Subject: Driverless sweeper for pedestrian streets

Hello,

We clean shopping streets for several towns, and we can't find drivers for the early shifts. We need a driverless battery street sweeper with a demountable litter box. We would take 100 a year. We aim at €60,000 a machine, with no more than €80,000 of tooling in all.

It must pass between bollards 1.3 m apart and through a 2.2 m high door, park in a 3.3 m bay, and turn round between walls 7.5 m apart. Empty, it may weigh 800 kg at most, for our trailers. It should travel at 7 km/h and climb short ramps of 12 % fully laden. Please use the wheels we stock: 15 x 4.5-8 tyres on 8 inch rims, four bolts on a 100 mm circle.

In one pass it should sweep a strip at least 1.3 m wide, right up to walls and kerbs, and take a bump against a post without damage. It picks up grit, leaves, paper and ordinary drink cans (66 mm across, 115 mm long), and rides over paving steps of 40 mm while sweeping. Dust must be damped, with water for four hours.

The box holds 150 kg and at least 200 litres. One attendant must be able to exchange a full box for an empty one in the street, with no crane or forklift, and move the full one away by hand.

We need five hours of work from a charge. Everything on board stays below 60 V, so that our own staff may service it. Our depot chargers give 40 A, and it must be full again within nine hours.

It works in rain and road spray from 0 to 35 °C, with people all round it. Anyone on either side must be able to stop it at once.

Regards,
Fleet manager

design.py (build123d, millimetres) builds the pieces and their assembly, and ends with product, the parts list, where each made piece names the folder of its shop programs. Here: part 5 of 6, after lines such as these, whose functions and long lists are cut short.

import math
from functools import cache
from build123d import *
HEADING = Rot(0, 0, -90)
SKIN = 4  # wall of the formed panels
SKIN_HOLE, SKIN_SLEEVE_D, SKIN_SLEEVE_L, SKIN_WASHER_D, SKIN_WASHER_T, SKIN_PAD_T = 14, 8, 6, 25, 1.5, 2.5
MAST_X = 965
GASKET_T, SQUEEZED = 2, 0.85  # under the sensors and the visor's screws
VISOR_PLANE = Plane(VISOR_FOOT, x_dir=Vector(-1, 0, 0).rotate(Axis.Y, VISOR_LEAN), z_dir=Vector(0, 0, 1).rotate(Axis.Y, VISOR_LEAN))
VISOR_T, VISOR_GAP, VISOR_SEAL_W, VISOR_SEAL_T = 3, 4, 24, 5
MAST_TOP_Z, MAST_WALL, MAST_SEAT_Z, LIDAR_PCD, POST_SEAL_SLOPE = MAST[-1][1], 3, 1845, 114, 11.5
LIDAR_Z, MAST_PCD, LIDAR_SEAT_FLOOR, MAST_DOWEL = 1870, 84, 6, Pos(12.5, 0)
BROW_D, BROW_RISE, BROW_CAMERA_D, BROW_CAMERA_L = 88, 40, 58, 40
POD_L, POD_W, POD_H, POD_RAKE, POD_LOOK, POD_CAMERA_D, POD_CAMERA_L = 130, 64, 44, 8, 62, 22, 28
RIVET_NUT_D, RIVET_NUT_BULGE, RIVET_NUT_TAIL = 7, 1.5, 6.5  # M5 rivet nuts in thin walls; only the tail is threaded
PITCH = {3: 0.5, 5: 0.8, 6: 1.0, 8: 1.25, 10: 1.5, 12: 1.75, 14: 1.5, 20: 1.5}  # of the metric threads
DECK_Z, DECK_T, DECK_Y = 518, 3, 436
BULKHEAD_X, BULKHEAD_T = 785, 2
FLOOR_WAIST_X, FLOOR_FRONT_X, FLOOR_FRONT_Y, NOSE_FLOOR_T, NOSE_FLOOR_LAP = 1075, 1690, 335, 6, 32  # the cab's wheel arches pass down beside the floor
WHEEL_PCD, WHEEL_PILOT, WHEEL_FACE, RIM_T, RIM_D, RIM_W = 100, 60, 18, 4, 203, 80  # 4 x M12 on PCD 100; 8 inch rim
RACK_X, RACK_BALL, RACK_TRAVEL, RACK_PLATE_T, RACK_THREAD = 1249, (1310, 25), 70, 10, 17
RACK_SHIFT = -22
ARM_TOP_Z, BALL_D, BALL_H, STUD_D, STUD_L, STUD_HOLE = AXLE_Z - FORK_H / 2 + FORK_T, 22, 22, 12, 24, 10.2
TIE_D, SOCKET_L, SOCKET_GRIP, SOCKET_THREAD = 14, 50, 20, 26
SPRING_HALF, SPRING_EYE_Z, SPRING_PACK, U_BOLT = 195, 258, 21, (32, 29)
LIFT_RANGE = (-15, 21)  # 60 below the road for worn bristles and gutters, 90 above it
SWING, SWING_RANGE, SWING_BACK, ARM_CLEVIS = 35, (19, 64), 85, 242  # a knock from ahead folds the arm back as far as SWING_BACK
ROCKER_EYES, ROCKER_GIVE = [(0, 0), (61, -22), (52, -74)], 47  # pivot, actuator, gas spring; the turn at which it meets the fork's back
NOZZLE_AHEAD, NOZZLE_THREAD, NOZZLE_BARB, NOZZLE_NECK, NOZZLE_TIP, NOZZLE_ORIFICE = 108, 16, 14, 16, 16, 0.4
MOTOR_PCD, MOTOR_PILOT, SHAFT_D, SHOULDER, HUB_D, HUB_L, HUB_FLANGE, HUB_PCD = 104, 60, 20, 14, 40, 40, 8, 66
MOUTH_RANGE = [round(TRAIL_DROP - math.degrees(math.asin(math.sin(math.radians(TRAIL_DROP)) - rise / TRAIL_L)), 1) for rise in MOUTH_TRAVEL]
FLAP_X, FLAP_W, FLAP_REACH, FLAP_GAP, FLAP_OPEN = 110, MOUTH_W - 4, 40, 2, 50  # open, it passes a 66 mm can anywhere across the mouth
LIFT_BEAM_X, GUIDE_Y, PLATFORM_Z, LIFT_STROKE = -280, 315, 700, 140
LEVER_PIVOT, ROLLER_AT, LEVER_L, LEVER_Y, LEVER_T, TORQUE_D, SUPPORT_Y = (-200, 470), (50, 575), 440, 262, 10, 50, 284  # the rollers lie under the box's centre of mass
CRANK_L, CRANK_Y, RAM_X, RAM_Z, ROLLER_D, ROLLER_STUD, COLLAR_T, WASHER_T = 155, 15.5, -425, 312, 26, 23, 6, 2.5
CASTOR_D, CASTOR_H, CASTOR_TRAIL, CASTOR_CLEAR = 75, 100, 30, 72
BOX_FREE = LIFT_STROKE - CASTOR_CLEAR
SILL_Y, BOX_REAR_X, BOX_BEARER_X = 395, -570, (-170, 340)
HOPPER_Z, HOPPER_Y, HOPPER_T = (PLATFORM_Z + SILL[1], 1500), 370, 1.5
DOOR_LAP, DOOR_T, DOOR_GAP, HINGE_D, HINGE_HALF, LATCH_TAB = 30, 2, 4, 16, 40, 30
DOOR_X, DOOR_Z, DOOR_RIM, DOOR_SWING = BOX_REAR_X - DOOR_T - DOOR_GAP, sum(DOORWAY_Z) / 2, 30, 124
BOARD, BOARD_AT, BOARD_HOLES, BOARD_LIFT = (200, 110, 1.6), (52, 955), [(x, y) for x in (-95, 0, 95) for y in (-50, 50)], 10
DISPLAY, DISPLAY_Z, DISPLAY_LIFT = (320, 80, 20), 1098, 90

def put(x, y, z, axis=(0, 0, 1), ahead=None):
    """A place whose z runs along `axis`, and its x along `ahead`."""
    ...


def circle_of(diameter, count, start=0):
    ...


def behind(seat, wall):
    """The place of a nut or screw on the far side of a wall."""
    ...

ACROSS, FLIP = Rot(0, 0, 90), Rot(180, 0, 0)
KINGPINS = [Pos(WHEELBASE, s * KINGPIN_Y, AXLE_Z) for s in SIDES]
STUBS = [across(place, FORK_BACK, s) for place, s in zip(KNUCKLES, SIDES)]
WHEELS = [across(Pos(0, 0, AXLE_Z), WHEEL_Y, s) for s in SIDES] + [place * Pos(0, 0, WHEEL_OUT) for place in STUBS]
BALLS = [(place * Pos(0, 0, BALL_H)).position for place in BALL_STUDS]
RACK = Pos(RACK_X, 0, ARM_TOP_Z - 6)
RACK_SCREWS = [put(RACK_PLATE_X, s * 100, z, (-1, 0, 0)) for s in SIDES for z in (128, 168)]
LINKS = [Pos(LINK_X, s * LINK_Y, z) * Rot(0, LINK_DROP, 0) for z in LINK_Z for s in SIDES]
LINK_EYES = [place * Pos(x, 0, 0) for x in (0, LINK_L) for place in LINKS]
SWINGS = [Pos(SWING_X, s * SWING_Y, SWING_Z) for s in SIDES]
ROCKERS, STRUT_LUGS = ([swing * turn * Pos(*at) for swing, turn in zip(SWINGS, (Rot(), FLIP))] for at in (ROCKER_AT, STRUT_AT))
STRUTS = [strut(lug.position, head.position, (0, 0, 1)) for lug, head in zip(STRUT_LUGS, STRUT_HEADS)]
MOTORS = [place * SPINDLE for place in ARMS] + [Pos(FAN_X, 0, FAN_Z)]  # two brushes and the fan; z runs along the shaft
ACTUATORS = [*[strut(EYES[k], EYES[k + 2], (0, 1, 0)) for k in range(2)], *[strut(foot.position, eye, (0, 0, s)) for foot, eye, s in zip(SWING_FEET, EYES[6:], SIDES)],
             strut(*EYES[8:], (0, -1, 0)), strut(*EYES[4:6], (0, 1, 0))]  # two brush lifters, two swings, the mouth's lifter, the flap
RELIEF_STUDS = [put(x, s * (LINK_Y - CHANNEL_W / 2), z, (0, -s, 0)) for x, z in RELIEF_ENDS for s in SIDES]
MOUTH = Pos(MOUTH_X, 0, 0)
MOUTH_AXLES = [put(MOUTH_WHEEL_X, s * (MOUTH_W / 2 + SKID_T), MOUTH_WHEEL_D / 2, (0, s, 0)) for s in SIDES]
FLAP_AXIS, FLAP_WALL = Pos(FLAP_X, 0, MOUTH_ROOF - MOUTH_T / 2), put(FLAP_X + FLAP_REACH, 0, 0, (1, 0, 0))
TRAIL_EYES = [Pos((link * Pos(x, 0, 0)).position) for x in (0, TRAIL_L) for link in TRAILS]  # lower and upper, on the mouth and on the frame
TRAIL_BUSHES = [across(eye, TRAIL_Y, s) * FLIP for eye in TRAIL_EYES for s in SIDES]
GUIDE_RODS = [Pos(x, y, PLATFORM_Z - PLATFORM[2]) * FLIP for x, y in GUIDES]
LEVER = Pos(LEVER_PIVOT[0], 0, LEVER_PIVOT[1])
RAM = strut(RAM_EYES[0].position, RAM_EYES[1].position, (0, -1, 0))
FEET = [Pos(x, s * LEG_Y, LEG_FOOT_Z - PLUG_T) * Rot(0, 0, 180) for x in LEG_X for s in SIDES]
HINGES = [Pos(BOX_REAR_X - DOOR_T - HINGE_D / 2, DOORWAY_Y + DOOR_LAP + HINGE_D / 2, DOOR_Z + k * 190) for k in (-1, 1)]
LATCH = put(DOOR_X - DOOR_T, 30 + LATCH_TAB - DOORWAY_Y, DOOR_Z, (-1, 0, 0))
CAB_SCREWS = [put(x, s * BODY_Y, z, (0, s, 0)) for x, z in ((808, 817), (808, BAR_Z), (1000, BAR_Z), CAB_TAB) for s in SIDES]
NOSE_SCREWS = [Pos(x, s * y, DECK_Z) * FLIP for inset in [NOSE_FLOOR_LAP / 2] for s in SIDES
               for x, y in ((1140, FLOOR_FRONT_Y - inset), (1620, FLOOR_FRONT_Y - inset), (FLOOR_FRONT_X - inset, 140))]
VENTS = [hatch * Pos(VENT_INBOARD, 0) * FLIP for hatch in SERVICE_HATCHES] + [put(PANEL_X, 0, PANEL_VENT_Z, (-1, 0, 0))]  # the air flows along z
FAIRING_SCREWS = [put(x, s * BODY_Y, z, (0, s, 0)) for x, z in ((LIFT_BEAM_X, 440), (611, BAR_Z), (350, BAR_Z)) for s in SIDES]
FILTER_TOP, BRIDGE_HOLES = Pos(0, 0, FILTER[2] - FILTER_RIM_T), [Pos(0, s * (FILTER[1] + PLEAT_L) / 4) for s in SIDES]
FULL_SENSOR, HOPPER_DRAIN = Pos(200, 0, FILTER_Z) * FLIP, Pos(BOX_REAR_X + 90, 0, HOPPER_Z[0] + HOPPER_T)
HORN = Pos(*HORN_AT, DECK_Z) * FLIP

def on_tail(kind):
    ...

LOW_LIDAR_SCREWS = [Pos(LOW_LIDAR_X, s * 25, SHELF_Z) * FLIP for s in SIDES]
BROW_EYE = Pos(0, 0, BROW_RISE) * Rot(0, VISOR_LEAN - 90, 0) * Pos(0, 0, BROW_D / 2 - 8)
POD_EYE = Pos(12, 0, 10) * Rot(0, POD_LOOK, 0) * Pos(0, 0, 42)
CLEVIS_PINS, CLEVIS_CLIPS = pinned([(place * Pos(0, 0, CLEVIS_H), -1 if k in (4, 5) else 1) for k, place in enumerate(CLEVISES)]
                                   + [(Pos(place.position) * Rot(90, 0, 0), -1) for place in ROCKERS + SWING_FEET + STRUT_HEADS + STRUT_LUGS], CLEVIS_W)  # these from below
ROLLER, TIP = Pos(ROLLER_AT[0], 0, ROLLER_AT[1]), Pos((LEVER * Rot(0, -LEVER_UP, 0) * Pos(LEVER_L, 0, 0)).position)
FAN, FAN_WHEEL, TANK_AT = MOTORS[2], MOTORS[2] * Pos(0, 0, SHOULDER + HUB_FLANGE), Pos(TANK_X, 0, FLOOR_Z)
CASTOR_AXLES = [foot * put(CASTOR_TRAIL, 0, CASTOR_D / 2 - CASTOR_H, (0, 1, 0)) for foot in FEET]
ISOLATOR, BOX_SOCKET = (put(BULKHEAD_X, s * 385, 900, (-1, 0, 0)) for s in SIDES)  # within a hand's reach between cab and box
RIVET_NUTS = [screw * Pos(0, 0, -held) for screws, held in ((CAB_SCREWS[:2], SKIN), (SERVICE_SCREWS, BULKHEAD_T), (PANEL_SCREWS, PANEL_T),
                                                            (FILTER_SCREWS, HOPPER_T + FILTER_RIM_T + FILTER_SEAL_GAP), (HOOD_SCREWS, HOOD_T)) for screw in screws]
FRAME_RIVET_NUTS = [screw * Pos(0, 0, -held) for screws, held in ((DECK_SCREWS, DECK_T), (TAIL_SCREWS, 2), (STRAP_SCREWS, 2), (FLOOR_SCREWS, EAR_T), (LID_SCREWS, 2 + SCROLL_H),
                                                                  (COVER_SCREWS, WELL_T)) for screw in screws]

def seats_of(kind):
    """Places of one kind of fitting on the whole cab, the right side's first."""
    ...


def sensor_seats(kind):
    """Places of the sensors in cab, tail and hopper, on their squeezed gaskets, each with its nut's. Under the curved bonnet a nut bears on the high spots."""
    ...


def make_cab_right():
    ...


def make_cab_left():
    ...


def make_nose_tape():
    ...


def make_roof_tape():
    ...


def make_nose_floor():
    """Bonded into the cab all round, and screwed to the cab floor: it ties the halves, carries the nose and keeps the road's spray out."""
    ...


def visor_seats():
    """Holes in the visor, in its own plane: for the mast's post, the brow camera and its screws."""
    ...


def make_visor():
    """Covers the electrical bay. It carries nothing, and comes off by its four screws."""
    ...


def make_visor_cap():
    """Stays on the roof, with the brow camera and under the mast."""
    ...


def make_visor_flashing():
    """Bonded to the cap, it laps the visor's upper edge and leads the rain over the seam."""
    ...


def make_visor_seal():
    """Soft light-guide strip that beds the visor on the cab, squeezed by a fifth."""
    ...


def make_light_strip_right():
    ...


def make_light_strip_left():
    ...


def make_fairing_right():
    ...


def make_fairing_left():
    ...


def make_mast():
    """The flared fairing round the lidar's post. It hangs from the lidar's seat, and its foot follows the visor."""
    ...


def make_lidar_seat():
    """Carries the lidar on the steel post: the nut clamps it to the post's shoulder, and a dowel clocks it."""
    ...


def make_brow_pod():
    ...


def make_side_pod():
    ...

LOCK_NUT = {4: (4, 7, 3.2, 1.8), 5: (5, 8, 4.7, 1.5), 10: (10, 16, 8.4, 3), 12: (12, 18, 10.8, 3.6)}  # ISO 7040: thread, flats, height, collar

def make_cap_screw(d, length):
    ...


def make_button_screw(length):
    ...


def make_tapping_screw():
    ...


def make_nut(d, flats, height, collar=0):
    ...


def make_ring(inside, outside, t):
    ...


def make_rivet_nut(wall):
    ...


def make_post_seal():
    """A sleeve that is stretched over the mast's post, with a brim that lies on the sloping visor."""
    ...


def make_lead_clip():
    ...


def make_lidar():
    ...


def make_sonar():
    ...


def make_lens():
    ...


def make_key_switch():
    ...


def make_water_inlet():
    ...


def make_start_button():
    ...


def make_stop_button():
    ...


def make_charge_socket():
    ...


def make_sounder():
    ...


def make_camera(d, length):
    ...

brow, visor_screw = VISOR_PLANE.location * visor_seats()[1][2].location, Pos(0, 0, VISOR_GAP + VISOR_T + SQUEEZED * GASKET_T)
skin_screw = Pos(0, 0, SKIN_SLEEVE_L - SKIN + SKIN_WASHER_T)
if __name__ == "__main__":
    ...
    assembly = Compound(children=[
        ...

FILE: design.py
        *[place * make_charge_socket() for place in on_tail("socket")],  # Charge socket
        *[place * make_sounder() for place in on_tail("sounder") + [HORN]],  # Sounder
        Pos() * make_fairing_left(),  # Fairing left-1
        Pos() * make_fairing_right(),  # Fairing right-1
        *[place * skin_screw * make_button_screw(16) for place in FAIRING_SCREWS],  # Fairing screw
        Pos() * make_cab_left(),  # Cab left-1
        Pos() * make_cab_right(),  # Cab right-1
        Pos() * make_nose_tape(),  # Nose tape-1
        Pos() * make_roof_tape(),  # Roof tape-1
        Pos() * make_nose_floor(),  # Nose floor-1
        *[place * Pos(0, 0, -DECK_T) * make_rivet_nut(NOSE_FLOOR_T) for place in NOSE_SCREWS],  # Nose nut
        *[place * make_button_screw(16) for place in NOSE_SCREWS],  # Nose screw
        *[place * Pos(0, 0, -SKIN) * make_ring(5.3, SKIN_SLEEVE_D, SKIN_SLEEVE_L) for place in CAB_SCREWS + FAIRING_SCREWS],  # Skin sleeve
        *[place * Pos(0, 0, SKIN_SLEEVE_L - SKIN) * FLIP * make_ring(SKIN_SLEEVE_D, SKIN_WASHER_D, SKIN_PAD_T) for place in CAB_SCREWS + FAIRING_SCREWS],  # Skin pad
        *[place * Pos(0, 0, SKIN_SLEEVE_L - SKIN) * make_ring(5.3, SKIN_WASHER_D, SKIN_WASHER_T) for place in CAB_SCREWS + FAIRING_SCREWS],  # Cab washer
        *[place * skin_screw * make_button_screw(20) for place in CAB_SCREWS[:2]],  # Bulkhead screw
        *[place * skin_screw * make_button_screw(16) for place in CAB_SCREWS[2:]],  # Cab screw
        *[behind(place, SKIN + 0.5) * make_lead_clip() for place in seats_of("clip")],  # Lead clip
        *[place * make_button_screw(16) for place in seats_of("clip")],  # Clip screw

        *[behind(place, SKIN + 2) * make_nut(*LOCK_NUT[5]) for place in seats_of("clip")],  # Clip nut
        Pos() * make_visor_seal(),  # Visor seal-1
        VISOR_PLANE.location * make_visor(),  # Visor-1
        VISOR_PLANE.location * make_visor_cap(),  # Visor cap-1
        VISOR_PLANE.location * make_visor_flashing(),  # Visor flashing-1
        *[place * make_rivet_nut(SKIN + 0.5) for place in seats_of("visor")],  # Visor nut
        *[place * Pos(0, 0, (VISOR_GAP - VISOR_SEAL_T) / 2) * make_ring(5.3, 14, VISOR_SEAL_T) for place in seats_of("visor")],  # Visor spacer
        *[place * visor_screw * FLIP * make_ring(5, 12, GASKET_T) for place in seats_of("visor")],  # Visor washer
        *[place * visor_screw * make_button_screw(20) for place in seats_of("visor")],  # Visor screw
        Pos(VISOR_PLANE.from_local_coords(visor_seats()[0][2].origin)) * make_post_seal(),  # Post seal-1
        Pos() * make_light_strip_left(),  # Light strip left-1
        Pos() * make_light_strip_right(),  # Light strip right-1
        *[place * make_sonar() for place, _ in sensor_seats("sonar")],  # Sonar
        *[place * FLIP * make_ring(22, 28, GASKET_T) for place, _ in sensor_seats("sonar")],  # Sonar gasket
        *[place * make_ring(22, 28, 5) for _, place in sensor_seats("sonar")],  # Sonar nut
        *[place * make_lens() for place, _ in sensor_seats("lens")],  # Fisheye camera
        *[place * FLIP * make_ring(16, 19, GASKET_T) for place, _ in sensor_seats("lens")],  # Fisheye gasket
        *[place * make_ring(16, 20, 5) for _, place in sensor_seats("lens")],  # Fisheye nut
        seats_of("key")[0] * make_key_switch(),  # Key switch-1
        seats_of("key")[1] * make_water_inlet(),  # Water inlet-1
        *[place * make_start_button() for place in seats_of("button")],  # Start button
        *[place * make_stop_button() for place in seats_of("stop")],  # Stop button
        *[behind(place, SKIN) * make_nut(16, 19, 4) for place in seats_of("button")],  # Button nut
        *[place * make_nut(22, 27, 4) for place in [behind(seat, SKIN) for seat in seats_of("key") + seats_of("stop")] + [behind(LATCH, DOOR_T), behind(BOX_SOCKET, BULKHEAD_T)]],  # Panel nut
        *[place * make_nut(40, 46, 4) for place in [behind(seat, 2) for seat in on_tail("socket") + on_tail("lamp") + [ISOLATOR]]
          + [behind(HOPPER_DRAIN, HOPPER_T), behind(*on_tail("sounder"), 2), behind(HORN, DECK_T)]],  # Socket nut
        *[place * make_side_pod() for place in seats_of("pod")],  # Side pod
        *[place * POD_EYE * make_camera(POD_CAMERA_D, POD_CAMERA_L) for place in seats_of("pod")],  # Side camera
        brow * make_brow_pod(),  # Brow pod-1
        brow * BROW_EYE * make_camera(BROW_CAMERA_D, BROW_CAMERA_L),  # Brow camera-1
        Pos(MAST_X, 0, 0) * make_mast(),  # Mast-1
        Pos(MAST_X, 0, MAST_SEAT_Z - 7) * MAST_DOWEL * make_ring(0, 3, 12),  # Mast dowel-1
        Pos(MAST_X, 0, MAST_SEAT_Z) * make_lidar_seat(),  # Lidar seat-1
        *[Pos(MAST_X, 0, LIDAR_Z - 3) * hole * make_tapping_screw() for hole in circle_of(MAST_PCD, 3)],  # Mast screw
        Pos(MAST_X, 0, MAST_SEAT_Z + LIDAR_SEAT_FLOOR) * make_nut(20, 30, 10),  # Mast nut-1
        Pos(MAST_X, 0, LIDAR_Z) * make_lidar(),  # Lidar-1
        *[Pos(MAST_X, 0, LIDAR_Z + 4) * hole * make_cap_screw(3, 10) for hole in circle_of(LIDAR_PCD, 3)],  # Lidar screw
    ]).locate(HEADING)


# ======== Product
X, Y, Z = Vector(1, 0, 0), Vector(0, 1, 0), Vector(0, 0, 1)
HANDS = [(1, 1, "left"), (2, -1, "right")]  # number of the copy, side, word


def spot(where):
    """A point, a direction or the origin of a place, turned to the vehicle's heading."""
    return [round(v, 4) + 0.0 for v in (HEADING * Pos(getattr(where, "position", where))).position]


def copies(*names):
    """Names of copies: "Deck" is Deck-1, and "Post 1-3 7" is Post-1, Post-2, Post-3 and Post-7."""
    found = []
    for text in names:
        name = text.rstrip("0123456789- ")
        for run in text[len(name):].split() or ["1"]:
            found += [f"{name}-{k}" for k in range(int(run.split("-")[0]), int(run.split("-")[-1]) + 1)]
    return found


def batch(name, size, number):
    """The copies that belong to one of several like assemblies, which take `size` each."""
    return f"{name} {size * (number - 1) + 1}-{size * number}"


def joined(kind, *pairs):
    """Joins each copy on the left of a pair to those on its right in turn."""
    return [[a, others[k % len(others)], kind] for left, *right in pairs for others in [copies(*right)] for k, a in enumerate(copies(left))]


def joint(name, kind, on, at, axis, travel=None, **more):
    """A joint that moves the body of its own name."""
    return {"name": name, "type": kind, "on": on, "moves": name, "at": spot(at), "axis": spot(axis), **({"range": list(travel)} if travel else {}), **more}


def loop(first, second, at, axis, **more):
    return {"between": [first, second], "at": spot(at), "axis": spot(axis), **more}


def along(place):
    return place.z_axis.direction


def fit(names, *moves):
    """A step of the assembly: the copies or the "@group", and the moves from their place outward."""
    names = [names] if isinstance(names, str) else names
    way = {"path": [spot(move) for move in moves]} if len(moves) > 1 else {"from": spot(moves[0].normalized()), "travel": round(moves[0].length)} if moves else {}
    return {"put": names if names[0].startswith("@") else copies(*names), **way}


def each(name, places, travel):
    """A step for each of these copies, along the axis of its place."""
    return [{**fit(name, along(places[int(copy.split("-")[-1]) - 1]) * travel), "put": [copy]} for copy in copies(name)]


def aside(name, steps, *moves):
    return [{"group": name, "steps": steps}, fit("@" + name, *moves)]


STEEL, S355, C45, STAINLESS, ALUMINIUM = "mild steel S235", "structural steel S355", "steel C45", "stainless steel 304", "aluminium 5052-H32"
WHITE, BLACK, DARK, GREY, HOSE = "#eef0f4 paint", "#17181b paint", "#34373c paint", "#787d86 paint", "#8cc878 plastic"
MADE = [
    ("ABS", WHITE, "Cab left, Cab right, Fairing left, Fairing right, Box side left, Box side right"),
    ("ABS", "black plastic", "Nose floor"),
    ("PC", "#0b0c12 plastic", "Visor, Visor cap"),
    ("ASA", "#17181b plastic", "Mast"),
    ("PA12", BLACK, "Brow pod"),
    ("PA12", WHITE, "Side pod"),
    (ALUMINIUM, DARK, "Deck"),
    (ALUMINIUM, BLACK, "Service cover, Lifter cover"),
    ("aluminium 6061-T6", BLACK, "Lidar seat"),
    (ALUMINIUM, WHITE, "Tail panel"),
    (ALUMINIUM, "#8f99ab paint", "Box hood"),
    (ALUMINIUM, GREY, "Hub cap"),
    (ALUMINIUM, "aluminium", "Electrical panel, Fan disc, Fan vane, Fan shroud"),
    (STEEL, BLACK, "Rail, Cross member, Post, Bearer, Axle seat, Front hanger, Rear hanger, Rack plate, Pack frame, Pack lug, "
                   "Mouth bridge, Lever support, Ram lug, Link tower, Clevis, Lidar hood, Cab floor, Well cheek, Well back, Bulkhead, Cab tab, Cab hoop, Mast bar, "
                   "Fan shelf, Fan scroll, Scroll tongue, Fan lid, Fan inlet, Return duct, Mouth, Mouth yoke, Skirt strip, Axle plate, Lift link, Carrier, Brush arm, "
                   "Swing anchor, Rocker plate, Rocker stop, Strut lug, Platform rail, Platform tie, Rod collar, Fan guard, "
                   "Mouth lug, Mouth hanger, Mouth link, Link tie, Mouth flap, Flap strip"),
    (S355, BLACK, "Guide sleeve, Mast post, Axle beam, Pivot boss, Knuckle left, Knuckle right, Stub axle, Swing fork left, Swing fork right, Torque tube, Lift lever, "
                  "Lift crank, Roller track, Tail member, Lift beam, Nose beam, Fairing bracket, Lidar shelf, Motor plate, Knuckle stop, Swing stop, Link boss, "
                  "Relief stud, Arm stud, Mouth skid, Beam gusset"),
    (C45, "zinc steel", "Kingpin, Link pin, Clevis pin, Ram pin, Wheel hub, Drive hub, Tie rod"),
    ("hardened shaft steel", "chrome", "Lift rod, Lever shaft"),
    (STAINLESS, BLACK, "Mouth neck, Riser, Duct elbow, Inlet duct"),
    (STAINLESS, WHITE, "Leg hoop, Leg plug, Leg saddle, Rear wall, Door"),
    (STAINLESS, DARK, "Leg tie, Lock hook"),
    (STAINLESS, "stainless steel", "Sill, Box bearer, Box hoop, Hopper trough, Hopper top, Hopper rib, Filter shelf, Deflector, Side bracket, Tank strap, "
                                   "Locating cone, Shaker bridge, Filter screen"),
    ("HDPE", "#e8e6dc plastic", "Water tank"),
    ("HDPE", "black plastic", "Port ring"),
    ("rubber NR", "black rubber", "Mouth skirt, Flap curtain"),
    ("foam", "black rubber", "Door seal, Filter seal"),
    ("FR4", "green plastic", "Control board"),
]
STANDARD = {
    "ISO4017 M10x30": "Axle bolt", "ISO4017 M12x20": "Wheel bolt", "ISO4017 M12x65": "Hanger bolt",
    "ISO10511 M4": "Vent nut", "ISO7040 M5": "Skirt nut, Clip nut", "ISO7040 M10": "Axle nut, U bolt nut, Shoulder nut", "ISO7040 M12": "Hanger nut, Ball stud nut", "ISO4032 M10x1": "Roller nut",
    "ISO4035 M14x1.5": "Tie rod nut", "ISO4035 M12": "Nozzle nut, Link nut", "ISO4035 M20x1.5": "Stub nut, Mast nut", "ISO7089 M20": "Stub washer", "ISO2338 3x12": "Mast dowel",
    "ISO4762 M3x6": "Board screw", "ISO4762 M3x10": "Lidar screw", "ISO4762 M6x16": "Motor screw, Shaft screw, Hub screw", "ISO4762 M6x10": "Fan screw", "ISO4762 M5x110": "Lid screw",
    "ISO4762 M8x16": "Pack screw", "ISO4762 M8x25": "Rack screw", "ISO4762 M10x20": "Rod screw, Lever screw", "ISO4762 M4x25": "Vent screw",
    "TAPPING 2.9x13": "Mast screw", "ISO7380 M5x8": "Shaker screw", "ISO7380 M5x10": "Unit screw",
    "ISO7380 M5x12": "Cover screw, Bridge screw, Hood screw, Strap screw, Display screw, Low lidar screw, Tail screw",
    "ISO7380 M5x16": "Cab screw, Fairing screw, Nose screw, Clip screw, Floor screw, Panel screw, Deck screw", "ISO7380 M5x20": "Visor screw, Skirt screw, Bulkhead screw",
}
# What is sold, and for each of its parts: name, material, finish, grams
BOUGHT = {
    "transaxle with differential, motor 48 V 2.5 kW, gears 25:1, encoder and spring-applied brake": [("Transaxle", "cast iron", BLACK, 36000), ("Half shaft", C45, "steel", 3500)],
    "steel rim 3.25 x 8, 4 holes on PCD 100": [("Rim", STEEL, GREY, 2900)],
    "pneumatic tyre 15 x 4.5-8": [("Tyre", "rubber", "black rubber", 6500)],
    "slipper leaf spring, 3 leaves 40 x 7, span 390, nylon-bushed eye 18, centre bolt M8, 300 kg": [("Leaf spring", "spring steel", BLACK, 2450)],
    "hardened spacer sleeve 18 x 12.1 x 40": [("Spring sleeve", C45, "zinc steel", 44)],
    "tension spring 2.8 x 22, 93 coils, 280 between the eyes when free, 0.95 N/mm, initial tension 50 N": [("Relief spring", "spring steel", BLACK, 275)],
    "tension spring 4.5 x 34, 32 coils, 174 between the eyes when free, 5 N/mm, initial tension 100 N": [("Swing spring", "spring steel", BLACK, 390)],
    "square U bolt M10, 48 x 95": [("U bolt", STEEL, "zinc steel", 155)],
    "taper roller bearing 32005": [("Bearing cup", "bearing steel 100Cr6", "steel", 38), ("Bearing cone", "bearing steel 100Cr6", "steel", 77)],
    "shaft seal 35 x 47 x 7 NBR": [("Hub seal", "rubber NBR", "black rubber", 9)],
    "steering servo motor 48 V 400 W with worm 20:1 and rack, centre take-off, absolute sensor, CAN": [("Rack housing", "aluminium A380", "aluminium", 6200), ("Rack", C45, "steel", 1050)],
    "sealed steering tie rod end M14 x 1.5, ball 22, stud M12, with dust boot": [("Ball stud", "alloy steel 42CrMo4", "zinc steel", 90), ("Ball socket", C45, "zinc steel", 150)],
    "wrapped bronze bush with flange, PTFE lined, 20 x 23 x 16.5": [("Pivot bush", "phosphor bronze", "bronze", 17)],
    "polymer sliding bush with flange 25 x 28 x 21, bore D11": [("Guide bush", "acetal (POM)", "dark grey plastic", 4)],
    "wrapped bronze bush with flange, PTFE lined, 16 x 18 x 12": [("Link bush", "phosphor bronze", "bronze", 7)],
    "wrapped bronze bush, PTFE lined, 10 x 12 x 20": [("Anchor bush", "phosphor bronze", "bronze", 6)],
    "gas spring 8/18, stroke 80, length 245, 700 N, damped, sleeve eyes 10 x 20": [("Strut tube", STEEL, BLACK, 110), ("Strut rod", C45, "chrome", 78)],
    "shoulder screw ISO 7379 16 x 16, M12": [("Link screw", "alloy steel 42CrMo4", "zinc steel", 76)],
    "nylon washer 16.2 x 28 x 2": [("Link washer", "PA6", "black plastic", 0.9)],
    "circlip DIN 471 20 x 1.2": [("Kingpin circlip", "spring steel", "blackened steel", 1.3)],
    "circlip DIN 471 16 x 1": [("Link circlip", "spring steel", "blackened steel", 0.7)],
    "circlip DIN 471 10 x 1": [("Clevis circlip", "spring steel", "blackened steel", 0.4)],
    "parallel key DIN 6885 A 6 x 6 x 28": [("Key", C45, "steel", 8)],
    "spacer sleeve 12 x 5.3 x 90": [("Lid spacer", "aluminium 6061-T6", "aluminium", 20)],
    **{f"blind rivet nut M5, flush, stainless, 7 hole, grip {grip}": [(name, STAINLESS, "stainless steel", 1.6)] for name, grip in (("Rivet nut", 2), ("Frame rivet nut", 3))},
    "slotted blind rivet nut M5 for plastics, flush, 7 hole": [("Visor nut", ALUMINIUM, "aluminium", 0.5)],
    "slotted blind rivet nut M5 for plastics, flush, 7 hole, grip 6": [("Nose nut", ALUMINIUM, "aluminium", 0.7)],
    "wing screw DIN 316 M5 x 20, stainless": [("Filter screw", STAINLESS, "stainless steel", 8)],
    "large washer 5.3 x 25 x 1.5, stainless, painted": [("Cab washer", STAINLESS, WHITE, 5.5)],
    "spacer sleeve 8 x 5.3 x 6, stainless": [("Skin sleeve", STAINLESS, "stainless steel", 1.3)],
    "rubber washer 8 x 25 x 2.5 EPDM": [("Skin pad", "rubber EPDM", "#eef0f4 plastic", 1.3)],
    "nylon P clip 3": [("Lead clip", "PA6", "black plastic", 0.5)],
    "rubber cable entry plate 80, nine ways with membranes, IP65": [("Cable entry", "rubber EPDM", "black rubber", 35)],
    "rubber grommet 19 for a 25 hole in 3 mm sheet": [("Hose grommet", "rubber EPDM", "black rubber", 3)],
    **{f"glass-fibre tape 80 x {length}, laid up 2 thick in methacrylate resin": [(name, "glass fibre", "#d8d8c8 plastic", length // 4)] for name, length in (("Nose tape", 560), ("Roof tape", 1000))},
    "rubber grease cap 47 NBR": [("Grease cap", "rubber NBR", "black rubber", 20)],
    "nylon cable gland M16 x 1.5": [("Gland", "PA6", "black plastic", 7)],
    "gland lock nut M16 x 1.5": [("Gland nut", "PA6", "black plastic", 1)],
    "large washer 6.4 x 30 x 3": [("Shaft washer", STEEL, "zinc steel", 16)],
    "large washer 10.5 x 30 x 2.5": [("Lever washer", STEEL, "zinc steel", 12)],
    "shoulder screw 12 x 30, M10": [("Shoulder screw", C45, "blackened steel", 53)],
    "shoulder screw 12 x 30, M10, stainless": [("Lock pin", STAINLESS, "stainless steel", 53)],
    "track roller KR26, M10 x 1": [("Track roller", "bearing steel 100Cr6", "steel", 58)],
    "linear actuator 24 V 60 W, 1500 N, 15 mm/s, stroke 100, push only with free rod, self-locking, potentiometer, IP66":
        [("Actuator housing", "aluminium A380", DARK, 900), ("Actuator rod", STAINLESS, "stainless steel", 250)],
    "linear actuator 24 V 60 W, 1500 N, 15 mm/s, stroke 100, pull only with free rod, self-locking, potentiometer, IP66":
        [("Lifter housing", "aluminium A380", DARK, 900), ("Lifter rod", STAINLESS, "stainless steel", 250)],
    "linear actuator 24 V 20 W, 300 N, 30 mm/s, stroke 50, self-locking, potentiometer, IP66":
        [("Flap actuator", "aluminium A380", DARK, 450), ("Flap rod", STAINLESS, "stainless steel", 150)],
    "linear actuator 48 V 300 W, 16 kN, 4 mm/s, stroke 85, self-locking, own driver with current limit and end switches, CAN, IP66":
        [("Ram housing", "aluminium A380", DARK, 3500), ("Ram rod", STAINLESS, "stainless steel", 850)],
    "brushless planetary gear motor 48 V 150 W, 25:1, Hall sensors, IP65": [("Brush motor", "aluminium A380", BLACK, 4200), ("Brush shaft", C45, "steel", 800)],
    "brushless motor 48 V 2 kW, 4200 rpm, Hall sensors": [("Fan motor", "aluminium A380", BLACK, 8700), ("Fan shaft", C45, "steel", 800)],
    "side brush 560, polypropylene bristles": [("Brush", "PP", "#20262a plastic", 2600)],
    "flat spray nozzle, 50 degree fan, 0.1 l/min at 2 bar, with 200 mesh strainer, on a 45 degree elbow M12 with 8 mm barb": [("Nozzle", "acetal (POM)", "#3f9a45 plastic", 9)],
    "polyurethane wheel 80 x 25 on two sealed ball bearings, bore 12": [("Mouth wheel", "PA6", "dark grey plastic", 255)],
    "rubber wiper cuff 154 / 140 EPDM": [("Riser cuff", "rubber EPDM", "black rubber", 80)],
    "flat rubber ring 190 x 3 x 12 EPDM": [("Cap ring", "rubber EPDM", "black rubber", 25)],
    "rubber pipe flashing 30 EPDM": [("Post seal", "rubber EPDM", "black rubber", 14)],
    "rubber washer 5 x 12 x 2 EPDM": [("Visor washer", "rubber EPDM", "black rubber", 0.2)],
    "rubber spacer 5 x 14 x 5 EPDM": [("Visor spacer", "rubber EPDM", "black rubber", 0.8)],
    "rubber bellows 154 / 164 x 76 EPDM, 6 N/mm": [("Port seal", "rubber EPDM", "black rubber", 170)],
    "rubber strip 30 x 2 EPDM": [("Visor flashing", "rubber EPDM", "black rubber", 42)],
    "swivel castor 75 with brake on wheel and swivel, M12 stem, 200 kg": [("Castor head", STEEL, "zinc steel", 90), ("Castor fork", STEEL, "zinc steel", 150), ("Castor wheel", "PA6", "dark grey plastic", 95)],
    "stainless weld-on hinge 16 x 80": [("Hinge pin", STAINLESS, "stainless steel", 77), ("Hinge socket", STAINLESS, "stainless steel", 46)],
    "quarter-turn cam latch with T handle": [("Latch body", "zinc", BLACK, 36), ("Latch handle", "zinc", BLACK, 105), ("Latch cam", STEEL, "zinc steel", 31)],
    "pleated polyester panel filter 600 x 600 x 150, 6.5 m2, in a flanged steel frame with two M5 inserts": [("Filter", "PP", "#dcdcd0 plastic", 6500)],
    "axial fan 120 x 120 x 38, 24 V 7 W, 185 m3/h": [("Cooling fan", "PBT-GF30", "black plastic", 180), ("Cooling rotor", "PBT-GF30", "dark grey plastic", 124)],
    "finger guard with washable G3 filter mat for a 120 fan": [("Vent filter", "ABS", "black plastic", 60)],
    "drain fitting with screw cap, 40 hole": [("Hopper drain", "PP", "black plastic", 22)],
    "inductive proximity switch M12 x 1, 24 V, range 4, IP67": [("Seat sensor", "brass C360", "chrome", 25)],
    "sensor nut M12 x 1": [("Sensor nut", "brass C360", "chrome", 4)],
    "vibration motor 24 V 20 W with plug": [("Shaker", "aluminium A380", "aluminium", 650)],
    "lithium iron phosphate battery pack 51.2 V 170 Ah with protection, thermistors, fuse, charge gauge on CAN and charge-permit contact": [("Battery", STEEL, DARK, 73500)],
    "spin-weld tank filler 50 with hose barb": [("Tank filler", "HDPE", "black plastic", 45)],
    "spin-weld tank outlet 20 with strainer and 10 mm barb": [("Tank outlet", "HDPE", "black plastic", 16)],
    "spin-weld tank fitting 20 with 16 mm barb": [("Tank overflow", "HDPE", "black plastic", 7)],
    "spin-weld tank drain 20 with screw cap": [("Tank drain", "HDPE", "black plastic", 13)],
    "capacitive level sender 430 long, 24 V, output 0 to 3 V, on a spin-weld boss 20": [("Level sender", "HDPE", "black plastic", 90)],
    "diaphragm water pump 24 V 40 W, 4 l/min, with bypass valve 2 bar and anti-drip valve 0.3 bar": [("Pump", "PP", "black plastic", 1100)],
    "water filling coupling with check valve, 22 hole": [("Water inlet", STAINLESS, "stainless steel", 140)],
    "contactor 48 V 300 A with switched precharge and mirror contact, coil 24 V 2 W": [("Contactor", "PA6-GF30", "black plastic", 430)],
    "sealed DC relay 60 V 80 A, coil 12 V 2 W": [("Charge relay", "PA6-GF30", "black plastic", 180)],
    "fanless vehicle computer 12 V 60 W": [("Computer", "aluminium 6063-T6", BLACK, 1900)],
    "two-channel safety relay 24 V 3 W with six contacts, feedback loop and monitored manual reset": [("Safety relay", "PA6", "#e0b020 plastic", 220)],
    "satellite and inertial navigation unit 12 V 3 W with aerial": [("Navigation unit", "aluminium 6063-T6", "#b02820 paint", 160)],
    "motor controller 48 V 150 A with brake output, hard-wired enable, CAN": [("Traction controller", "aluminium A380", "aluminium", 1500)],
    "motor controller 48 V 60 A with Hall inputs, hard-wired enable, CAN": [("Fan controller", "aluminium A380", "aluminium", 950)],
    "twin motor controller 48 V 2 x 10 A, CAN": [("Brush controller", "aluminium A380", "aluminium", 500)],
    "DC converter 750 W, 48 V to 24 V 25 A and 12 V 12 A": [("Converter", "aluminium A380", "aluminium", 750)],
    "fuse box 58 V with earth bar, fuses 200, 50 and 20 A": [("Fuse box", "PA6-GF30", "black plastic", 480)],
    "fuse box 58 V with earth bar, fuses 150, 60, 25, 10 and 10 A": [("Drive fuse box", "PA6-GF30", "black plastic", 480)],
    "hexagon standoff M3 x 10, male and female": [("Board standoff", "brass C360", "brass", 2)],
    "hexagon standoff M5 x 90, male and female": [("Display standoff", STEEL, "zinc steel", 38)],
    "LED text display 320 x 80, 12 V 15 W": [("Display", "ABS", "black plastic", 420)],
    "nylon snap bush 12 x 10 with sleeve, 60 long": [("Cable bush", "PA6", "black plastic", 2)],
    "16-line lidar 12 V 9 W": [("Lidar", "aluminium A380", DARK, 850)],
    "near-field lidar 12 V 5 W": [("Low lidar", "aluminium A380", BLACK, 320)],
    "ultrasonic sensor 12 V 0.3 W, 22 hole": [("Sonar", "PBT-GF30", "#565a62 plastic", 16)],
    "fisheye camera 12 V 1 W, 16 hole": [("Fisheye camera", "ABS", "black plastic", 10)],
    "camera module 22, 12 V 1 W": [("Side camera", "ABS", "black plastic", 18)],
    "dome camera 58, 12 V 3 W": [("Brow camera", "ABS", "#2a2d38 plastic", 130)],
    "panel nut M16 x 1": [("Button nut", "brass C360", "chrome", 4)],
    "panel nut M22 x 1": [("Panel nut", "brass C360", "chrome", 8)],
    "knurled ring nut M22 x 1": [("Sonar nut", "PA6", "black plastic", 1.4)],
    "knurled ring nut M16 x 1": [("Fisheye nut", "PA6", "black plastic", 0.7)],
    "rubber washer 22 x 28 x 2 EPDM": [("Sonar gasket", "rubber EPDM", "black rubber", 0.5)],
    "rubber washer 16 x 19 x 2 EPDM": [("Fisheye gasket", "rubber EPDM", "black rubber", 0.2)],
    "panel nut M40 x 1": [("Socket nut", "PA6", "black plastic", 3)],
    "key switch 24 V, 22 hole": [("Key switch", "zinc", "chrome", 90)],
    "push button 24 V, 16 hole": [("Start button", STAINLESS, "stainless steel", 20)],
    "emergency stop button 40, two break contacts, 22 hole": [("Stop button", "PA6", "#c0281e plastic", 55)],
    "LED lamp 24 V 6 W, red tail and amber turn light, three leads, 40 hole": [("Tail lamp", "PC", "#b01818 plastic", 75)],
    "sounder 24 V 3 W, 100 dB, IP67, 40 hole": [("Sounder", "ABS", "black plastic", 60)],
    "battery isolator switch 60 V 300 A, 40 hole": [("Isolator", "PA6-GF30", "#c0281e plastic", 190)],
    "sealed five-pole connector 24 V 5 A, 22 hole, with elbow plug": [("Box socket", "PA6-GF30", "black plastic", 18), ("Box plug", "PA6-GF30", "black plastic", 22)],
    "power relay 24 V 30 A, coil 2 W": [("Power relay", "PA6", "black plastic", 60)],
    "charging socket 60 V 50 A with two pilot contacts, plug-present switch and cap": [("Charge socket", "PA6-GF30", "black plastic", 130)],
    "polyurethane LED light-guide seal 24 x 5, violet, 24 V 12 W": [("Visor seal", "TPU", "#4b45a8 plastic", 420)],
    "polyurethane LED strip 14 x 5, white and amber, three leads, left, 24 V 8 W": [("Light strip left", "TPU", "#9a9ea8 plastic", 35)],
    "polyurethane LED strip 14 x 5, white and amber, three leads, right, 24 V 8 W": [("Light strip right", "TPU", "#9a9ea8 plastic", 35)],
}


def threads(d, places, start, end, male=False, pitch=None):
    ends = lambda place, z: [round(v, 3) + 0.0 for v in (place * Pos(0, 0, z)).position]
    return [{"male": male, "d": d, "pitch": pitch or PITCH[d], "from": ends(place, start), "to": ends(place, end)} for place in places]


SET_NUTS = {"Rivet nut": 2, "Frame rivet nut": 3, "Visor nut": SKIN + 0.5, "Nose nut": NOSE_FLOOR_T}  # the wall that each grips
THREADS = {
    "Half shaft": threads(12, circle_of(WHEEL_PCD, 4, 45), WHEEL_FACE, WHEEL_FACE - 14),
    "U bolt": threads(10, circle_of(2 * U_BOLT[1], 2), -74, -40, male=True),
    "Rack housing": threads(8, [RACK.inverse() * screw for screw in RACK_SCREWS], -RACK_PLATE_T, -RACK_PLATE_T - RACK_THREAD),
    "Ball stud": threads(STUD_D, [Pos()], 0, -STUD_L, male=True),
    "Ball socket": threads(TIE_D, [put(SOCKET_L, 0, 0, (1, 0, 0))], 0, -SOCKET_THREAD),
    **dict.fromkeys(("Shoulder screw", "Lock pin"), threads(10, [Pos()], 0, -16, male=True)),
    "Track roller": threads(10, [Pos()], -LEVER_T, -ROLLER_STUD, male=True, pitch=1),
    "Link screw": threads(12, [Pos()], 0, -18, male=True),
    "Nozzle": threads(12, [Pos()], 0, -NOZZLE_THREAD, male=True),
    "Latch body": threads(22, [Pos()], 0, -7.5, male=True, pitch=1),
    **dict.fromkeys(("Start button", "Fisheye camera"), threads(16, [Pos()], 0, -16, male=True, pitch=1)),
    **dict.fromkeys(("Charge socket", "Tail lamp", "Sounder", "Isolator", "Hopper drain"), threads(40, [Pos()], 0, -16, male=True, pitch=1)),
    **dict.fromkeys(("Key switch", "Water inlet", "Stop button", "Sonar", "Box socket"), threads(22, [Pos()], 0, -16, male=True, pitch=1)),
    **{name: threads(d, [Pos()], 0, 4, pitch=1) for name, d in (("Button nut", 16), ("Panel nut", 22), ("Socket nut", 40), ("Sonar nut", 22), ("Fisheye nut", 16), ("Sensor nut", 12))},
    "Gland": threads(16, [Pos()], 0, -9, male=True, pitch=1.5),
    "Gland nut": threads(16, [Pos()], 0, 4, pitch=1.5),
    **{name: threads(5, [Pos(0, 0, -wall - RIVET_NUT_BULGE)], 0, -RIVET_NUT_TAIL) for name, wall in SET_NUTS.items()},
    "Filter screw": threads(5, [Pos()], 0, -20, male=True),
    "Seat sensor": threads(12, [Pos()], 20, -15, male=True, pitch=1),
    "Castor head": threads(12, [Pos()], 0, 25, male=True),
    "Filter": threads(5, [FILTER_TOP * hole for hole in BRIDGE_HOLES], 0, -10),
    "Low lidar": threads(5, [Pos(0, screw.position.Y) for screw in LOW_LIDAR_SCREWS], 0, 11),
    **dict.fromkeys(("Brush motor", "Fan motor"), threads(6, circle_of(MOTOR_PCD, 4, 45), 0, -15)),
    **dict.fromkeys(("Brush shaft", "Fan shaft"), threads(6, [Pos(0, 0, SHOULDER + HUB_L - 1)], 0, -18)),
    **{name: threads(d, [Pos()], 0, -6, male=True) + threads(d, [Pos(0, 0, lift)], 0, -2 * d - 1) for name, d, lift in (("Board standoff", 3, BOARD_LIFT), ("Display standoff", 5, DISPLAY_LIFT))},
}
PIECES = {name: {"folder": name.lower().replace(" ", "_"), "material": material, "finish": finish} for material, finish, names in MADE for name in names.split(", ")}
PIECES |= {name: {"bought": standard} for standard, names in STANDARD.items() for name in names.split(", ")}
PIECES |= {name: {"bought": sold, "material": material, "finish": finish, "grams": grams} for sold, parts in BOUGHT.items() for name, material, finish, grams in parts}
for piece, listed in THREADS.items():
    PIECES[piece]["threads"] = listed
PIECES["Visor screw"]["finish"] = "blackened steel"
for piece in SET_NUTS:
    PIECES[piece]["set"] = True


def all_joins():
    welded = joined(
        "weld", ("Rail 1 2", "Tail member"), ("Cross member 1 1 2 2", "Rail 1 2"), ("Post 1-10", "Rail 1 2"), ("Post 1 3 5 7 9 2 4 6 8 10", "Bearer 1-5"), ("Rail 1 2", "Lift beam"),
        ("Axle seat 1 2", "Rail 1 2"), ("Front hanger 1 3 2 4", "Rail 1 2"), ("Rear hanger 1 3 2 4", "Rail 1 2"), ("Rack plate", "Cross member"), ("Pack frame 1 2", "Rail 1 2"),
        ("Pack lug 1 3 2 4", "Rail 1 2"), ("Pack lug 1 3 2 4", "Pack frame 1 2"), ("Beam gusset 1 3 2 4", "Rail 1 2"), ("Beam gusset 1-4", "Lift beam"),
        ("Fairing bracket 1 2", "Lift beam"), ("Guide sleeve 1-4", "Lift beam"), ("Mouth hanger 1 2", "Cross member"), ("Post 11 11 11 12 12", "Cross member 2", "Bearer 5", "Nose beam 1 1", "Cab floor"),
        ("Rail 1 2", "Mouth bridge"), ("Lever support 1 2", "Lift beam"), ("Ram lug 1 2", "Tail member"), ("Link tower 1 2", "Cross member 2"),
        ("Link tower 1 2", "Bearer 5"), ("Nose beam", "Cross member 2"), ("Lidar shelf", "Nose beam"), ("Lidar hood", "Lidar shelf"), ("Bearer 3-5", "Cab floor"), ("Bulkhead", "Cab floor"),
        ("Cab hoop 1 2", "Cab floor"), ("Cab hoop 1 2", "Bulkhead"), ("Cab hoop 1 2", "Mast bar"), ("Mast post", "Mast bar"), ("Cab hoop 1 2", "Fan shelf"), ("Fan shelf", "Bulkhead"),
        ("Fan scroll", "Fan shelf"), ("Riser 1 1", "Mouth bridge", "Cab floor"), ("Duct elbow", "Riser"), ("Inlet duct 1 1", "Duct elbow", "Bulkhead"),
        ("Scroll tongue 1 1", "Fan shelf", "Fan scroll"), ("Well cheek 1 2", "Cab floor"), ("Well cheek 1 2", "Well back"), ("Well back", "Cab floor"), ("Cab tab 1 2", "Bulkhead"), ("Knuckle stop 1 2", "Axle beam"), ("Link boss 1-8", "Lift link 1-4"),
        ("Swing anchor 1 2", "Swing fork left", "Swing fork right"), ("Swing stop 1 2", "Swing fork left", "Swing fork right"), ("Relief stud 1-4", "Link tower 1 2", "Carrier 1 2"),
        ("Arm stud 1 2", "Motor plate 1 2"), ("Mouth yoke", "Mouth"), ("Mouth skid 1 2", "Mouth"), ("Mouth skid 1 2", "Mouth yoke"), ("Lock hook 1 2", "Box bearer 2"),
        ("Leg saddle 1-8", "Sill 1 1 2 2"), ("Leg saddle 1-4", "Leg hoop 1"), ("Leg saddle 5-8", "Leg hoop 2"),
        ("Clevis 1-10", "Link tower 1 2", "Lift link 3 4", "Mouth yoke", "Mouth flap", "Brush arm 1 2", "Bearer 3", "Mouth yoke"),
        ("Rocker plate 1 3 2 4", "Rocker stop 1 2"), ("Strut lug 1 3 2 4", "Carrier 1 2"), ("Mouth lug 1 2", "Mouth yoke"), ("Mouth link 1 2", "Link tie"),
        ("Hinge pin 3 4", "Mouth"), ("Hinge socket 3 4", "Mouth flap"), ("Fan guard", "Return duct"),
        ("Pivot boss 1-4", "Axle beam 1 1", "Brush arm 1 2"), ("Stub axle 1 2", "Knuckle left", "Knuckle right"), ("Carrier 1 2", "Swing fork left", "Swing fork right"),
        ("Motor plate 1 2", "Brush arm 1 2"), ("Fan vane 1-8", "Fan disc"), ("Fan vane 1-8", "Fan shroud"), ("Fan inlet 1 1", "Fan lid", "Return duct"), ("Mouth neck", "Mouth yoke"),
        ("Lift lever 1 2", "Torque tube"), ("Lift crank 1 2", "Torque tube"), ("Platform rail 1 2", "Platform tie"), ("Roller track 1 2", "Platform rail 1 2"),
        ("Rod collar 1-4", "Platform rail 1 2"), ("Hopper rib 1-4", "Hopper trough"), ("Hopper rib 5 6", "Hopper top"),
        ("Locating cone 1 2", "Box bearer 2"), ("Box bearer 1 1 2 2", "Sill 1 2"), ("Leg hoop 1 1 2 2", "Sill 1 2"), ("Leg tie", "Leg hoop"), ("Leg plug 1 3 2 4", "Leg hoop 1 2"),
        ("Box hoop 1 2", "Sill 1 2"), ("Box bearer 1 2", "Hopper trough"), ("Hopper top", "Hopper trough"), ("Filter shelf 1 1", "Hopper trough", "Hopper top"), ("Deflector", "Hopper top"),
        ("Side bracket 1-8", "Hopper trough"), ("Rear wall 1 1 1 1", "Hopper trough", "Hopper top", "Box hoop 1 2"), ("Hinge pin 1 2", "Rear wall"), ("Hinge socket 1 2", "Door"))
    pressed = joined(
        "press", *[(batch("Pivot bush", 2, k), seat.replace("-", " ")) for k, seat in enumerate(copies("Pivot boss 1-4", "Torque tube"), 1)],
        *[(batch("Guide bush", 2, k), f"Guide sleeve {k}") for k in range(1, 5)], ("Mast dowel", "Mast post"), ("Link bush 17-24", "Mouth link 1-4"),
        ("Anchor bush 1 2", "Swing anchor 1 2"), ("Port seal 1 2", "Port ring 1 2"),
        *[(batch("Link bush", 4, k), f"Link boss {k} {k} {k + 4} {k + 4}") for k in range(1, 5)], ("Bearing cup 1-4", "Wheel hub 1 2"), ("Hub seal 1 2", "Wheel hub 1 2"), ("Grease cap 1 2", "Wheel hub 1 2"),
        ("Tyre 1-4", "Rim 1-4"), ("Cap ring 1-4", "Rim 1-4"), ("Post seal", "Mast post"),
        ("Kingpin 1-4", "Knuckle left", "Knuckle right", "Swing fork left", "Swing fork right"), ("Link pin 1-4", "Link tower 1 2"), ("Link pin 5-8", "Carrier 1 2"),
        ("Ram pin 1 2", "Ram lug", "Lift crank"), ("Clevis pin 1-10", "Clevis 1-10"), ("Clevis pin 11-16", "Rocker plate 1 4"), ("Clevis pin 17 18", "Strut lug 1 4"))
    bonded = joined(
        "glue", ("Cab left", "Cab right"), ("Visor seal 1 1", "Cab left", "Cab right"), ("Light strip left", "Cab left"), ("Light strip right", "Cab right"),
        *[(f"{name} 1 1", "Cab left", "Cab right") for name in ("Nose tape", "Roof tape", "Nose floor")],
        ("Filter seal", "Filter shelf"), ("Side bracket 1-4", "Box side left"), ("Side bracket 5-8", "Box side right"), ("Door seal", "Rear wall"), ("Riser cuff", "Riser"), ("Port seal 1 2", "Inlet duct", "Return duct"),
        ("Side pod 1 2", "Cab right", "Cab left"), ("Side camera 1 2", "Side pod 1 2"), ("Brow pod", "Visor cap"), ("Visor flashing", "Visor cap"), ("Brow camera", "Brow pod"), ("Cap ring 1-4", "Hub cap 1-4"))
    clipped = joined("snap", ("Kingpin circlip 1-4", "Kingpin 1-4"), ("Link circlip 1-10", "Link pin 1-8", "Ram pin 1 2"), ("Clevis circlip 1-18", "Clevis pin 1-18"),
                     ("Cable bush", "Mast bar"), ("Cable entry 1-4", "Cab floor"), ("Hose grommet", "Cab floor"))
    crimped = joined("crimp", ("Rivet nut 1-10", "Bulkhead"), ("Rivet nut 11-14", "Cab hoop 1 2"), ("Rivet nut 15-22", "Filter shelf"), ("Rivet nut 23-30", "Box hoop 1 2"),
                     ("Frame rivet nut 1 3 2 4", "Bearer 1 2"), ("Frame rivet nut 5 6", "Tail member"), ("Frame rivet nut 7-22 27-29", "Cab floor"), ("Frame rivet nut 23-26", "Fan shelf"),
                     ("Visor nut 1-4", "Cab right"), ("Visor nut 5-8", "Cab left"), ("Nose nut 1-6", "Nose floor"))
    spun = joined("weld", *[(name, "Water tank") for name in ("Tank filler", "Tank outlet", "Tank overflow", "Tank drain", "Level sender")])  # spin welds in polyethylene
    return welded + spun + pressed + bonded + clipped + crimped

def mechanism():
    """Bodies, joints, loops and drives. Each body bears the name of the joint that moves it."""
    bodies, joints, loops, drives = {"frame": copies("Rail 1 2")}, [], [], []

    def link(name, kind, on, at, axis, members, travel=None, **more):
        bodies[name] = copies(*members)
        joints.append(joint(name, kind, on, at, axis, travel, **more))

    def drive(name, fixed, moving, rated, peak, speed, brake=False):
        drives.append({"joint": name, "by": copies(fixed, moving), "rated": rated, "peak": peak, "speed": speed, "brake": brake})

    def actuator(name, on, works, places, housing, rod):
        pin = places[0].y_axis.direction
        link(f"{name} housing", "hinge", on, places[0], pin, [housing])
        link(f"{name} rod", "slide", f"{name} housing", places[1], along(places[1]), [rod])
        loops.append(loop(f"{name} rod", works, places[1], pin))

    def pins(*numbers):
        return [f"Clevis {part} {k}" for k in numbers for part in ("pin", "circlip")]

    def clevis(k):
        return [f"Clevis {k}", *pins(k)]

    def hub(k):
        return [f"Key {k}", f"Drive hub {k}", f"Shaft washer {k}", f"Shaft screw {k}"]

    def wheel(k):
        return [f"Rim {k}", f"Tyre {k}", f"Hub cap {k}", f"Cap ring {k}", batch("Wheel bolt", 4, k)]

    link("steering", "slide", "frame", RACK, Y, ["Rack", "Ball stud 1 2", "Ball stud nut 1 2"], (-RACK_TRAVEL - RACK_SHIFT, RACK_TRAVEL - RACK_SHIFT))
    drive("steering", "Rack housing", "Rack", 1400, 4000, 50, brake=True)  # what brakes it, and the actuators, is a self-locking worm or screw
    link("mouth lift", "hinge", "frame", TRAIL_EYES[2], Y, ["Mouth link 1 2", "Link tie", "Link bush 17 18 21 22"], MOUTH_RANGE)
    link("mouth", "hinge", "mouth lift", TRAIL_EYES[0], -Y,
         ["Mouth", "Mouth yoke", "Mouth lug 1 2", "Mouth skid 1 2", "Mouth neck", "Mouth skirt 1-3", "Skirt strip 1-3", "Skirt screw 1-6", "Skirt nut 1-6", "Shoulder screw 1 2",
          "Shoulder nut 1 2", "Link screw 1-4", "Link washer 1-4", "Link nut 1-4", "Hinge pin 3 4", *clevis(5), *clevis(10)])
    actuator("mouth", "frame", "mouth", ACTUATORS[4], "Lifter housing 3", "Lifter rod 3")
    # 1500 N on a lever of 295. A lifter only pulls, so mouth and brushes ride up freely over bumps
    drive("mouth lift", "Lifter housing 3", "Lifter rod 3", 440, 440, 2.9, brake=True)
    link("flap", "hinge", "mouth", MOUTH * FLAP_AXIS, -Y, ["Mouth flap", "Flap curtain", "Flap strip", "Skirt screw 7-11", "Skirt nut 7-11", "Hinge socket 3 4", *clevis(6)], (0, FLAP_OPEN))
    actuator("flap", "mouth", "flap", ACTUATORS[5], "Flap actuator", "Flap rod")
    drive("flap", "Flap actuator", "Flap rod", 10, 10, 42, brake=True)  # 300 N on the shortest lever, 36
    for k, vent in enumerate(VENTS, 1):
        link(f"cooling fan {k}", "hinge", "frame", vent, along(vent), [f"Cooling rotor {k}"])  # no axis of the controller: it runs whenever the key is on
    for k, s, hand in HANDS:
        link(f"rear wheel {hand}", "hinge", "frame", WHEELS[k - 1], Y, [f"Half shaft {k}", *wheel(k)])
        drive(f"rear wheel {hand}", "Transaxle", f"Half shaft {k}", 95, 235, 672, brake=True)  # one motor drives both through a differential
        link(f"knuckle {hand}", "hinge", "frame", KINGPINS[k - 1], Z,
             [f"Knuckle {hand}", f"Kingpin {k}", f"Kingpin circlip {k}", f"Stub axle {k}", f"Bearing cone {k} {k + 2}", f"Stub washer {k}", f"Stub nut {k} {k + 2}",
              f"Ball stud {k + 2}", f"Ball stud nut {k + 2}"])
        link(f"front wheel {hand}", "hinge", f"knuckle {hand}", WHEELS[k + 1], along(STUBS[k - 1]) * s,
             [f"Wheel hub {k}", f"Bearing cup {k} {k + 2}", f"Hub seal {k}", f"Grease cap {k}", *wheel(k + 2)])
        link(f"tie rod {hand}", "hinge", "steering", BALLS[k - 1], Z, [f"Tie rod {k}", f"Ball socket {k} {k + 2}", f"Tie rod nut {k} {k + 2}"])
        loops.append(loop(f"tie rod {hand}", f"knuckle {hand}", BALLS[k + 1], Z))  # both ends of the tie rod are ball joints
        link(f"mouth wheel {hand}", "hinge", "mouth", MOUTH * MOUTH_AXLES[k - 1], Y, [f"Mouth wheel {k}"])
        link(f"mouth link {hand}", "hinge", "frame", TRAIL_BUSHES[k + 5], Y, [f"Mouth link {k + 2}", f"Link bush {k + 18} {k + 22}"])
        loops.append(loop(f"mouth link {hand}", "mouth", TRAIL_BUSHES[k + 1], Y))

        lift, carrier, swing, rocker = f"brush lift {hand}", f"carrier {hand}", f"brush swing {hand}", f"rocker {hand}"
        link(lift, "hinge", "frame", LINKS[k + 1], -Y, [f"Lift link {k + 2}", f"Link boss {k + 2} {k + 6}", batch("Link bush", 4, k + 2), *clevis(k + 2)], LIFT_RANGE)
        link(f"lower link {hand}", "hinge", "frame", LINKS[k - 1], -Y, [f"Lift link {k}", f"Link boss {k} {k + 4}", batch("Link bush", 4, k)])
        link(carrier, "hinge", lift, LINK_EYES[k + 5], Y,
             [f"Carrier {k}", f"Swing fork {hand}", f"Link pin {k + 4} {k + 6}", f"Link circlip {k + 4} {k + 6}", f"Kingpin {k + 2}", f"Kingpin circlip {k + 2}",
              f"Swing anchor {k}", f"Swing stop {k}", f"Relief stud {k + 2}", f"Anchor bush {k}", batch("Strut lug", 2, k), *pins(k + 16)])
        loops.append(loop(f"lower link {hand}", carrier, LINK_EYES[k + 3], Y))
        actuator(lift, "frame", lift, ACTUATORS[k - 1], f"Lifter housing {k}", f"Lifter rod {k}")
        # 1500 N on the shortest lever, 127. The relief spring takes about 120 N of the gear's weight, and leaves 65 N on the bristles
        drive(lift, f"Lifter housing {k}", f"Lifter rod {k}", 190, 190, 5, brake=True)
        link(swing, "hinge", carrier, SWINGS[k - 1], Z * s,
             [f"Brush arm {k}", f"Pivot boss {k + 2}", batch("Pivot bush", 2, k + 2), f"Motor plate {k}", f"Nozzle {k}", f"Nozzle nut {k}", f"Brush motor {k}",
              f"Arm stud {k}", batch("Motor screw", 4, k), *clevis(k + 6)], [end - SWING for end in SWING_RANGE])
        link(rocker, "hinge", carrier, ROCKERS[k - 1], -Z * s, [batch("Rocker plate", 2, k), f"Rocker stop {k}", *pins(k + 10, k + 12, k + 14)], (0, ROCKER_GIVE),
             holds_by=copies(f"Strut tube {k}", f"Strut rod {k}"))
        actuator(f"gas spring {hand}", carrier, rocker, STRUTS[k - 1], f"Strut tube {k}", f"Strut rod {k}")
        actuator(swing, rocker, swing, ACTUATORS[k + 1], f"Actuator housing {k}", f"Actuator rod {k}")
        # The actuator only pushes; the spring holds the arm against it, and lets a knock of 200 N from ahead fold it back.
        # From 830 N on the shortest lever, 73, the rocker gives: the arm folds in by 27 degrees or more, and the same give buffers it when it springs back
        drive(swing, f"Actuator housing {k}", f"Actuator rod {k}", 60, 60, 9, brake=True)
        link(f"brush {hand}", "hinge", swing, MOTORS[k - 1], along(MOTORS[k - 1]) * s, [f"Brush shaft {k}", f"Brush {k}", batch("Hub screw", 4, k), *hub(k)])
        drive(f"brush {hand}", f"Brush motor {k}", f"Brush shaft {k}", 10, 20, 720)
    link("fan", "hinge", "frame", FAN, Z, ["Fan shaft", "Fan disc", "Fan vane 1-8", "Fan shroud", "Fan screw 1-4", *hub(3)])
    drive("fan", "Fan motor", "Fan shaft", 4.5, 7, 25200)

    link("box lift", "slide", "frame", GUIDE_RODS[0], Z,
         ["Platform rail 1 2", "Platform tie", "Roller track 1 2", "Rod collar 1-4", "Lift rod 1-4", "Rod screw 1-4", "Seat sensor", "Sensor nut 1 2"], (-LIFT_STROKE, 0), after={"box": BOX_FREE})
    link("box", "slide", "box lift", Pos(BOX_BEARER_X[0], GUIDE_Y, PLATFORM_Z), Z,
         ["Sill 1 2", "Box bearer 1 2", "Leg hoop 1 2", "Leg tie", "Leg plug 1-4", "Castor head 1-4", "Box hoop 1 2", "Hopper trough", "Hopper top", "Filter shelf", "Deflector",
          "Hopper rib 1-6", "Side bracket 1-8", "Rear wall", "Door seal", "Hinge pin 1 2", "Filter", "Filter screw 1-8", "Shaker", "Shaker screw 1 2", "Box hood", "Hood screw 1-8",
          "Locating cone 1 2", "Lock hook 1 2", "Leg saddle 1-8", "Filter seal", "Filter screen", "Shaker bridge", "Bridge screw 1 2", "Hopper drain", "Socket nut 5", "Sonar 10", "Sonar gasket 10", "Sonar nut 10",
          "Gland 3", "Gland nut 3", "Rivet nut 15-30", "Box side left", "Box side right"], (0, BOX_FREE), after={"box lift": -CASTOR_CLEAR}, lifts_off=True, loose=True)
    link("lift levers", "hinge", "frame", LEVER, Y,
         ["Torque tube", "Pivot bush 9 10", "Lift lever 1 2", "Lock pin 1 2", "Lift crank 1 2", "Track roller 1 2", "Roller nut 1 2", "Ram pin 2", "Link circlip 10"])
    loops.append(loop("box lift", "lift levers", ROLLER, Y, type="slot", along=spot(X)))  # the rollers' outer rings turn on their needles
    actuator("ram", "frame", "lift levers", RAM, "Ram housing", "Ram rod")
    # 16 kN through levers of 1.8 to 1; the full box stands on the ram with 5.7 kN
    drive("box lift", "Ram housing", "Ram rod", 8800, 8800, 7, brake=True)
    link("door", "hinge", "box", HINGES[0], -Z, ["Door", "Hinge socket 1 2", "Latch body", "Panel nut 5"], (0, DOOR_SWING), after={"latch": 90}, holds_by="hand", lifts_off=True)
    link("latch", "hinge", "door", LATCH, X, ["Latch handle", "Latch cam"], holds_by=copies("Latch body", "Latch handle"))  # stops inside it allow a quarter turn
    for k, (foot, axle) in enumerate(zip(FEET, CASTOR_AXLES), 1):
        link(f"castor {k}", "hinge", "box", foot, Z, [f"Castor fork {k}"], after={"box lift": -LIFT_STROKE})
        link(f"castor wheel {k}", "hinge", f"castor {k}", axle, Y, [f"Castor wheel {k}"])
    return {"bodies": bodies, "joints": joints, "loops": loops, "drives": drives}


def chassis_order():
    return [
        fit("Rail 1 2"), fit(["Tail member", "Cross member 1 2"], Z * 100), fit(["Axle seat 1 2", "Front hanger 1-4", "Rear hanger 1-4", "Rack plate", "Mouth hanger 1 2", "Pack frame 1 2"], Z * -300),
        fit("Pack lug 1-4", Z * -100),
        fit(["Post 1-11", "Lift beam", "Mouth bridge", "Ram lug 1 2"], Z * 200), fit("Beam gusset 1-4", Z * -200), fit(["Guide sleeve 1-4", "Lever support 1 2", "Fairing bracket 1 2"], Z * 300),
        fit("Bearer 1-5", Z * 100), fit(["Link tower 1 2", "Nose beam"], X * 400), fit("Lidar shelf", X * 100), fit("Lidar hood", Z * 400), fit("Clevis 1 2", Z * 100),
        fit("Clevis 9", Z * -400), fit("Post 12", Z * 100), *each("Relief stud 1 2", RELIEF_STUDS, 20),
        fit("Cab floor", Z * 200), fit("Well back", Z * 200), fit("Well cheek 1 2", Z * 200), fit("Riser", Z * 500), fit("Bulkhead", Z * 700), fit(["Inlet duct", "Cab tab 1 2"], X * -300), fit("Duct elbow", (X + Z) * 150),
        fit("Cab hoop 1 2", Z * 1200), fit("Fan shelf", X * 700), fit("Fan scroll", Z * 500), fit("Scroll tongue", Z * 100), fit("Mast bar", Z * 200), fit("Mast post", Z * 200),
        fit("Guide bush 1 3 5 7", Z * 40), fit("Guide bush 2 4 6 8", Z * -300), fit(["Cable entry 1-4", "Hose grommet"], Z * 30),
        fit("Cable bush", Z * -70), fit("Gland 1 2", X * 60), fit(["Gland nut 1 2", "Isolator"], X * -60), fit(["Box socket", "Box plug"], X * -60), fit(["Socket nut 4", "Panel nut 6"], X * 60),
        *each("Rivet nut 1-14", RIVET_NUTS, 30), *each("Frame rivet nut 1-29", FRAME_RIVET_NUTS, 30)]


def pin_order(k):
    """A clevis pin, and the circlip that is sprung over its end. The first two go in down the lifters' well."""
    out = along(CLEVIS_PINS[k - 1])
    return [fit(f"Clevis pin {k}", *([out * 40] if k > 2 else [out * 33, Z * 80])), fit(f"Clevis circlip {k}", out * -8)]
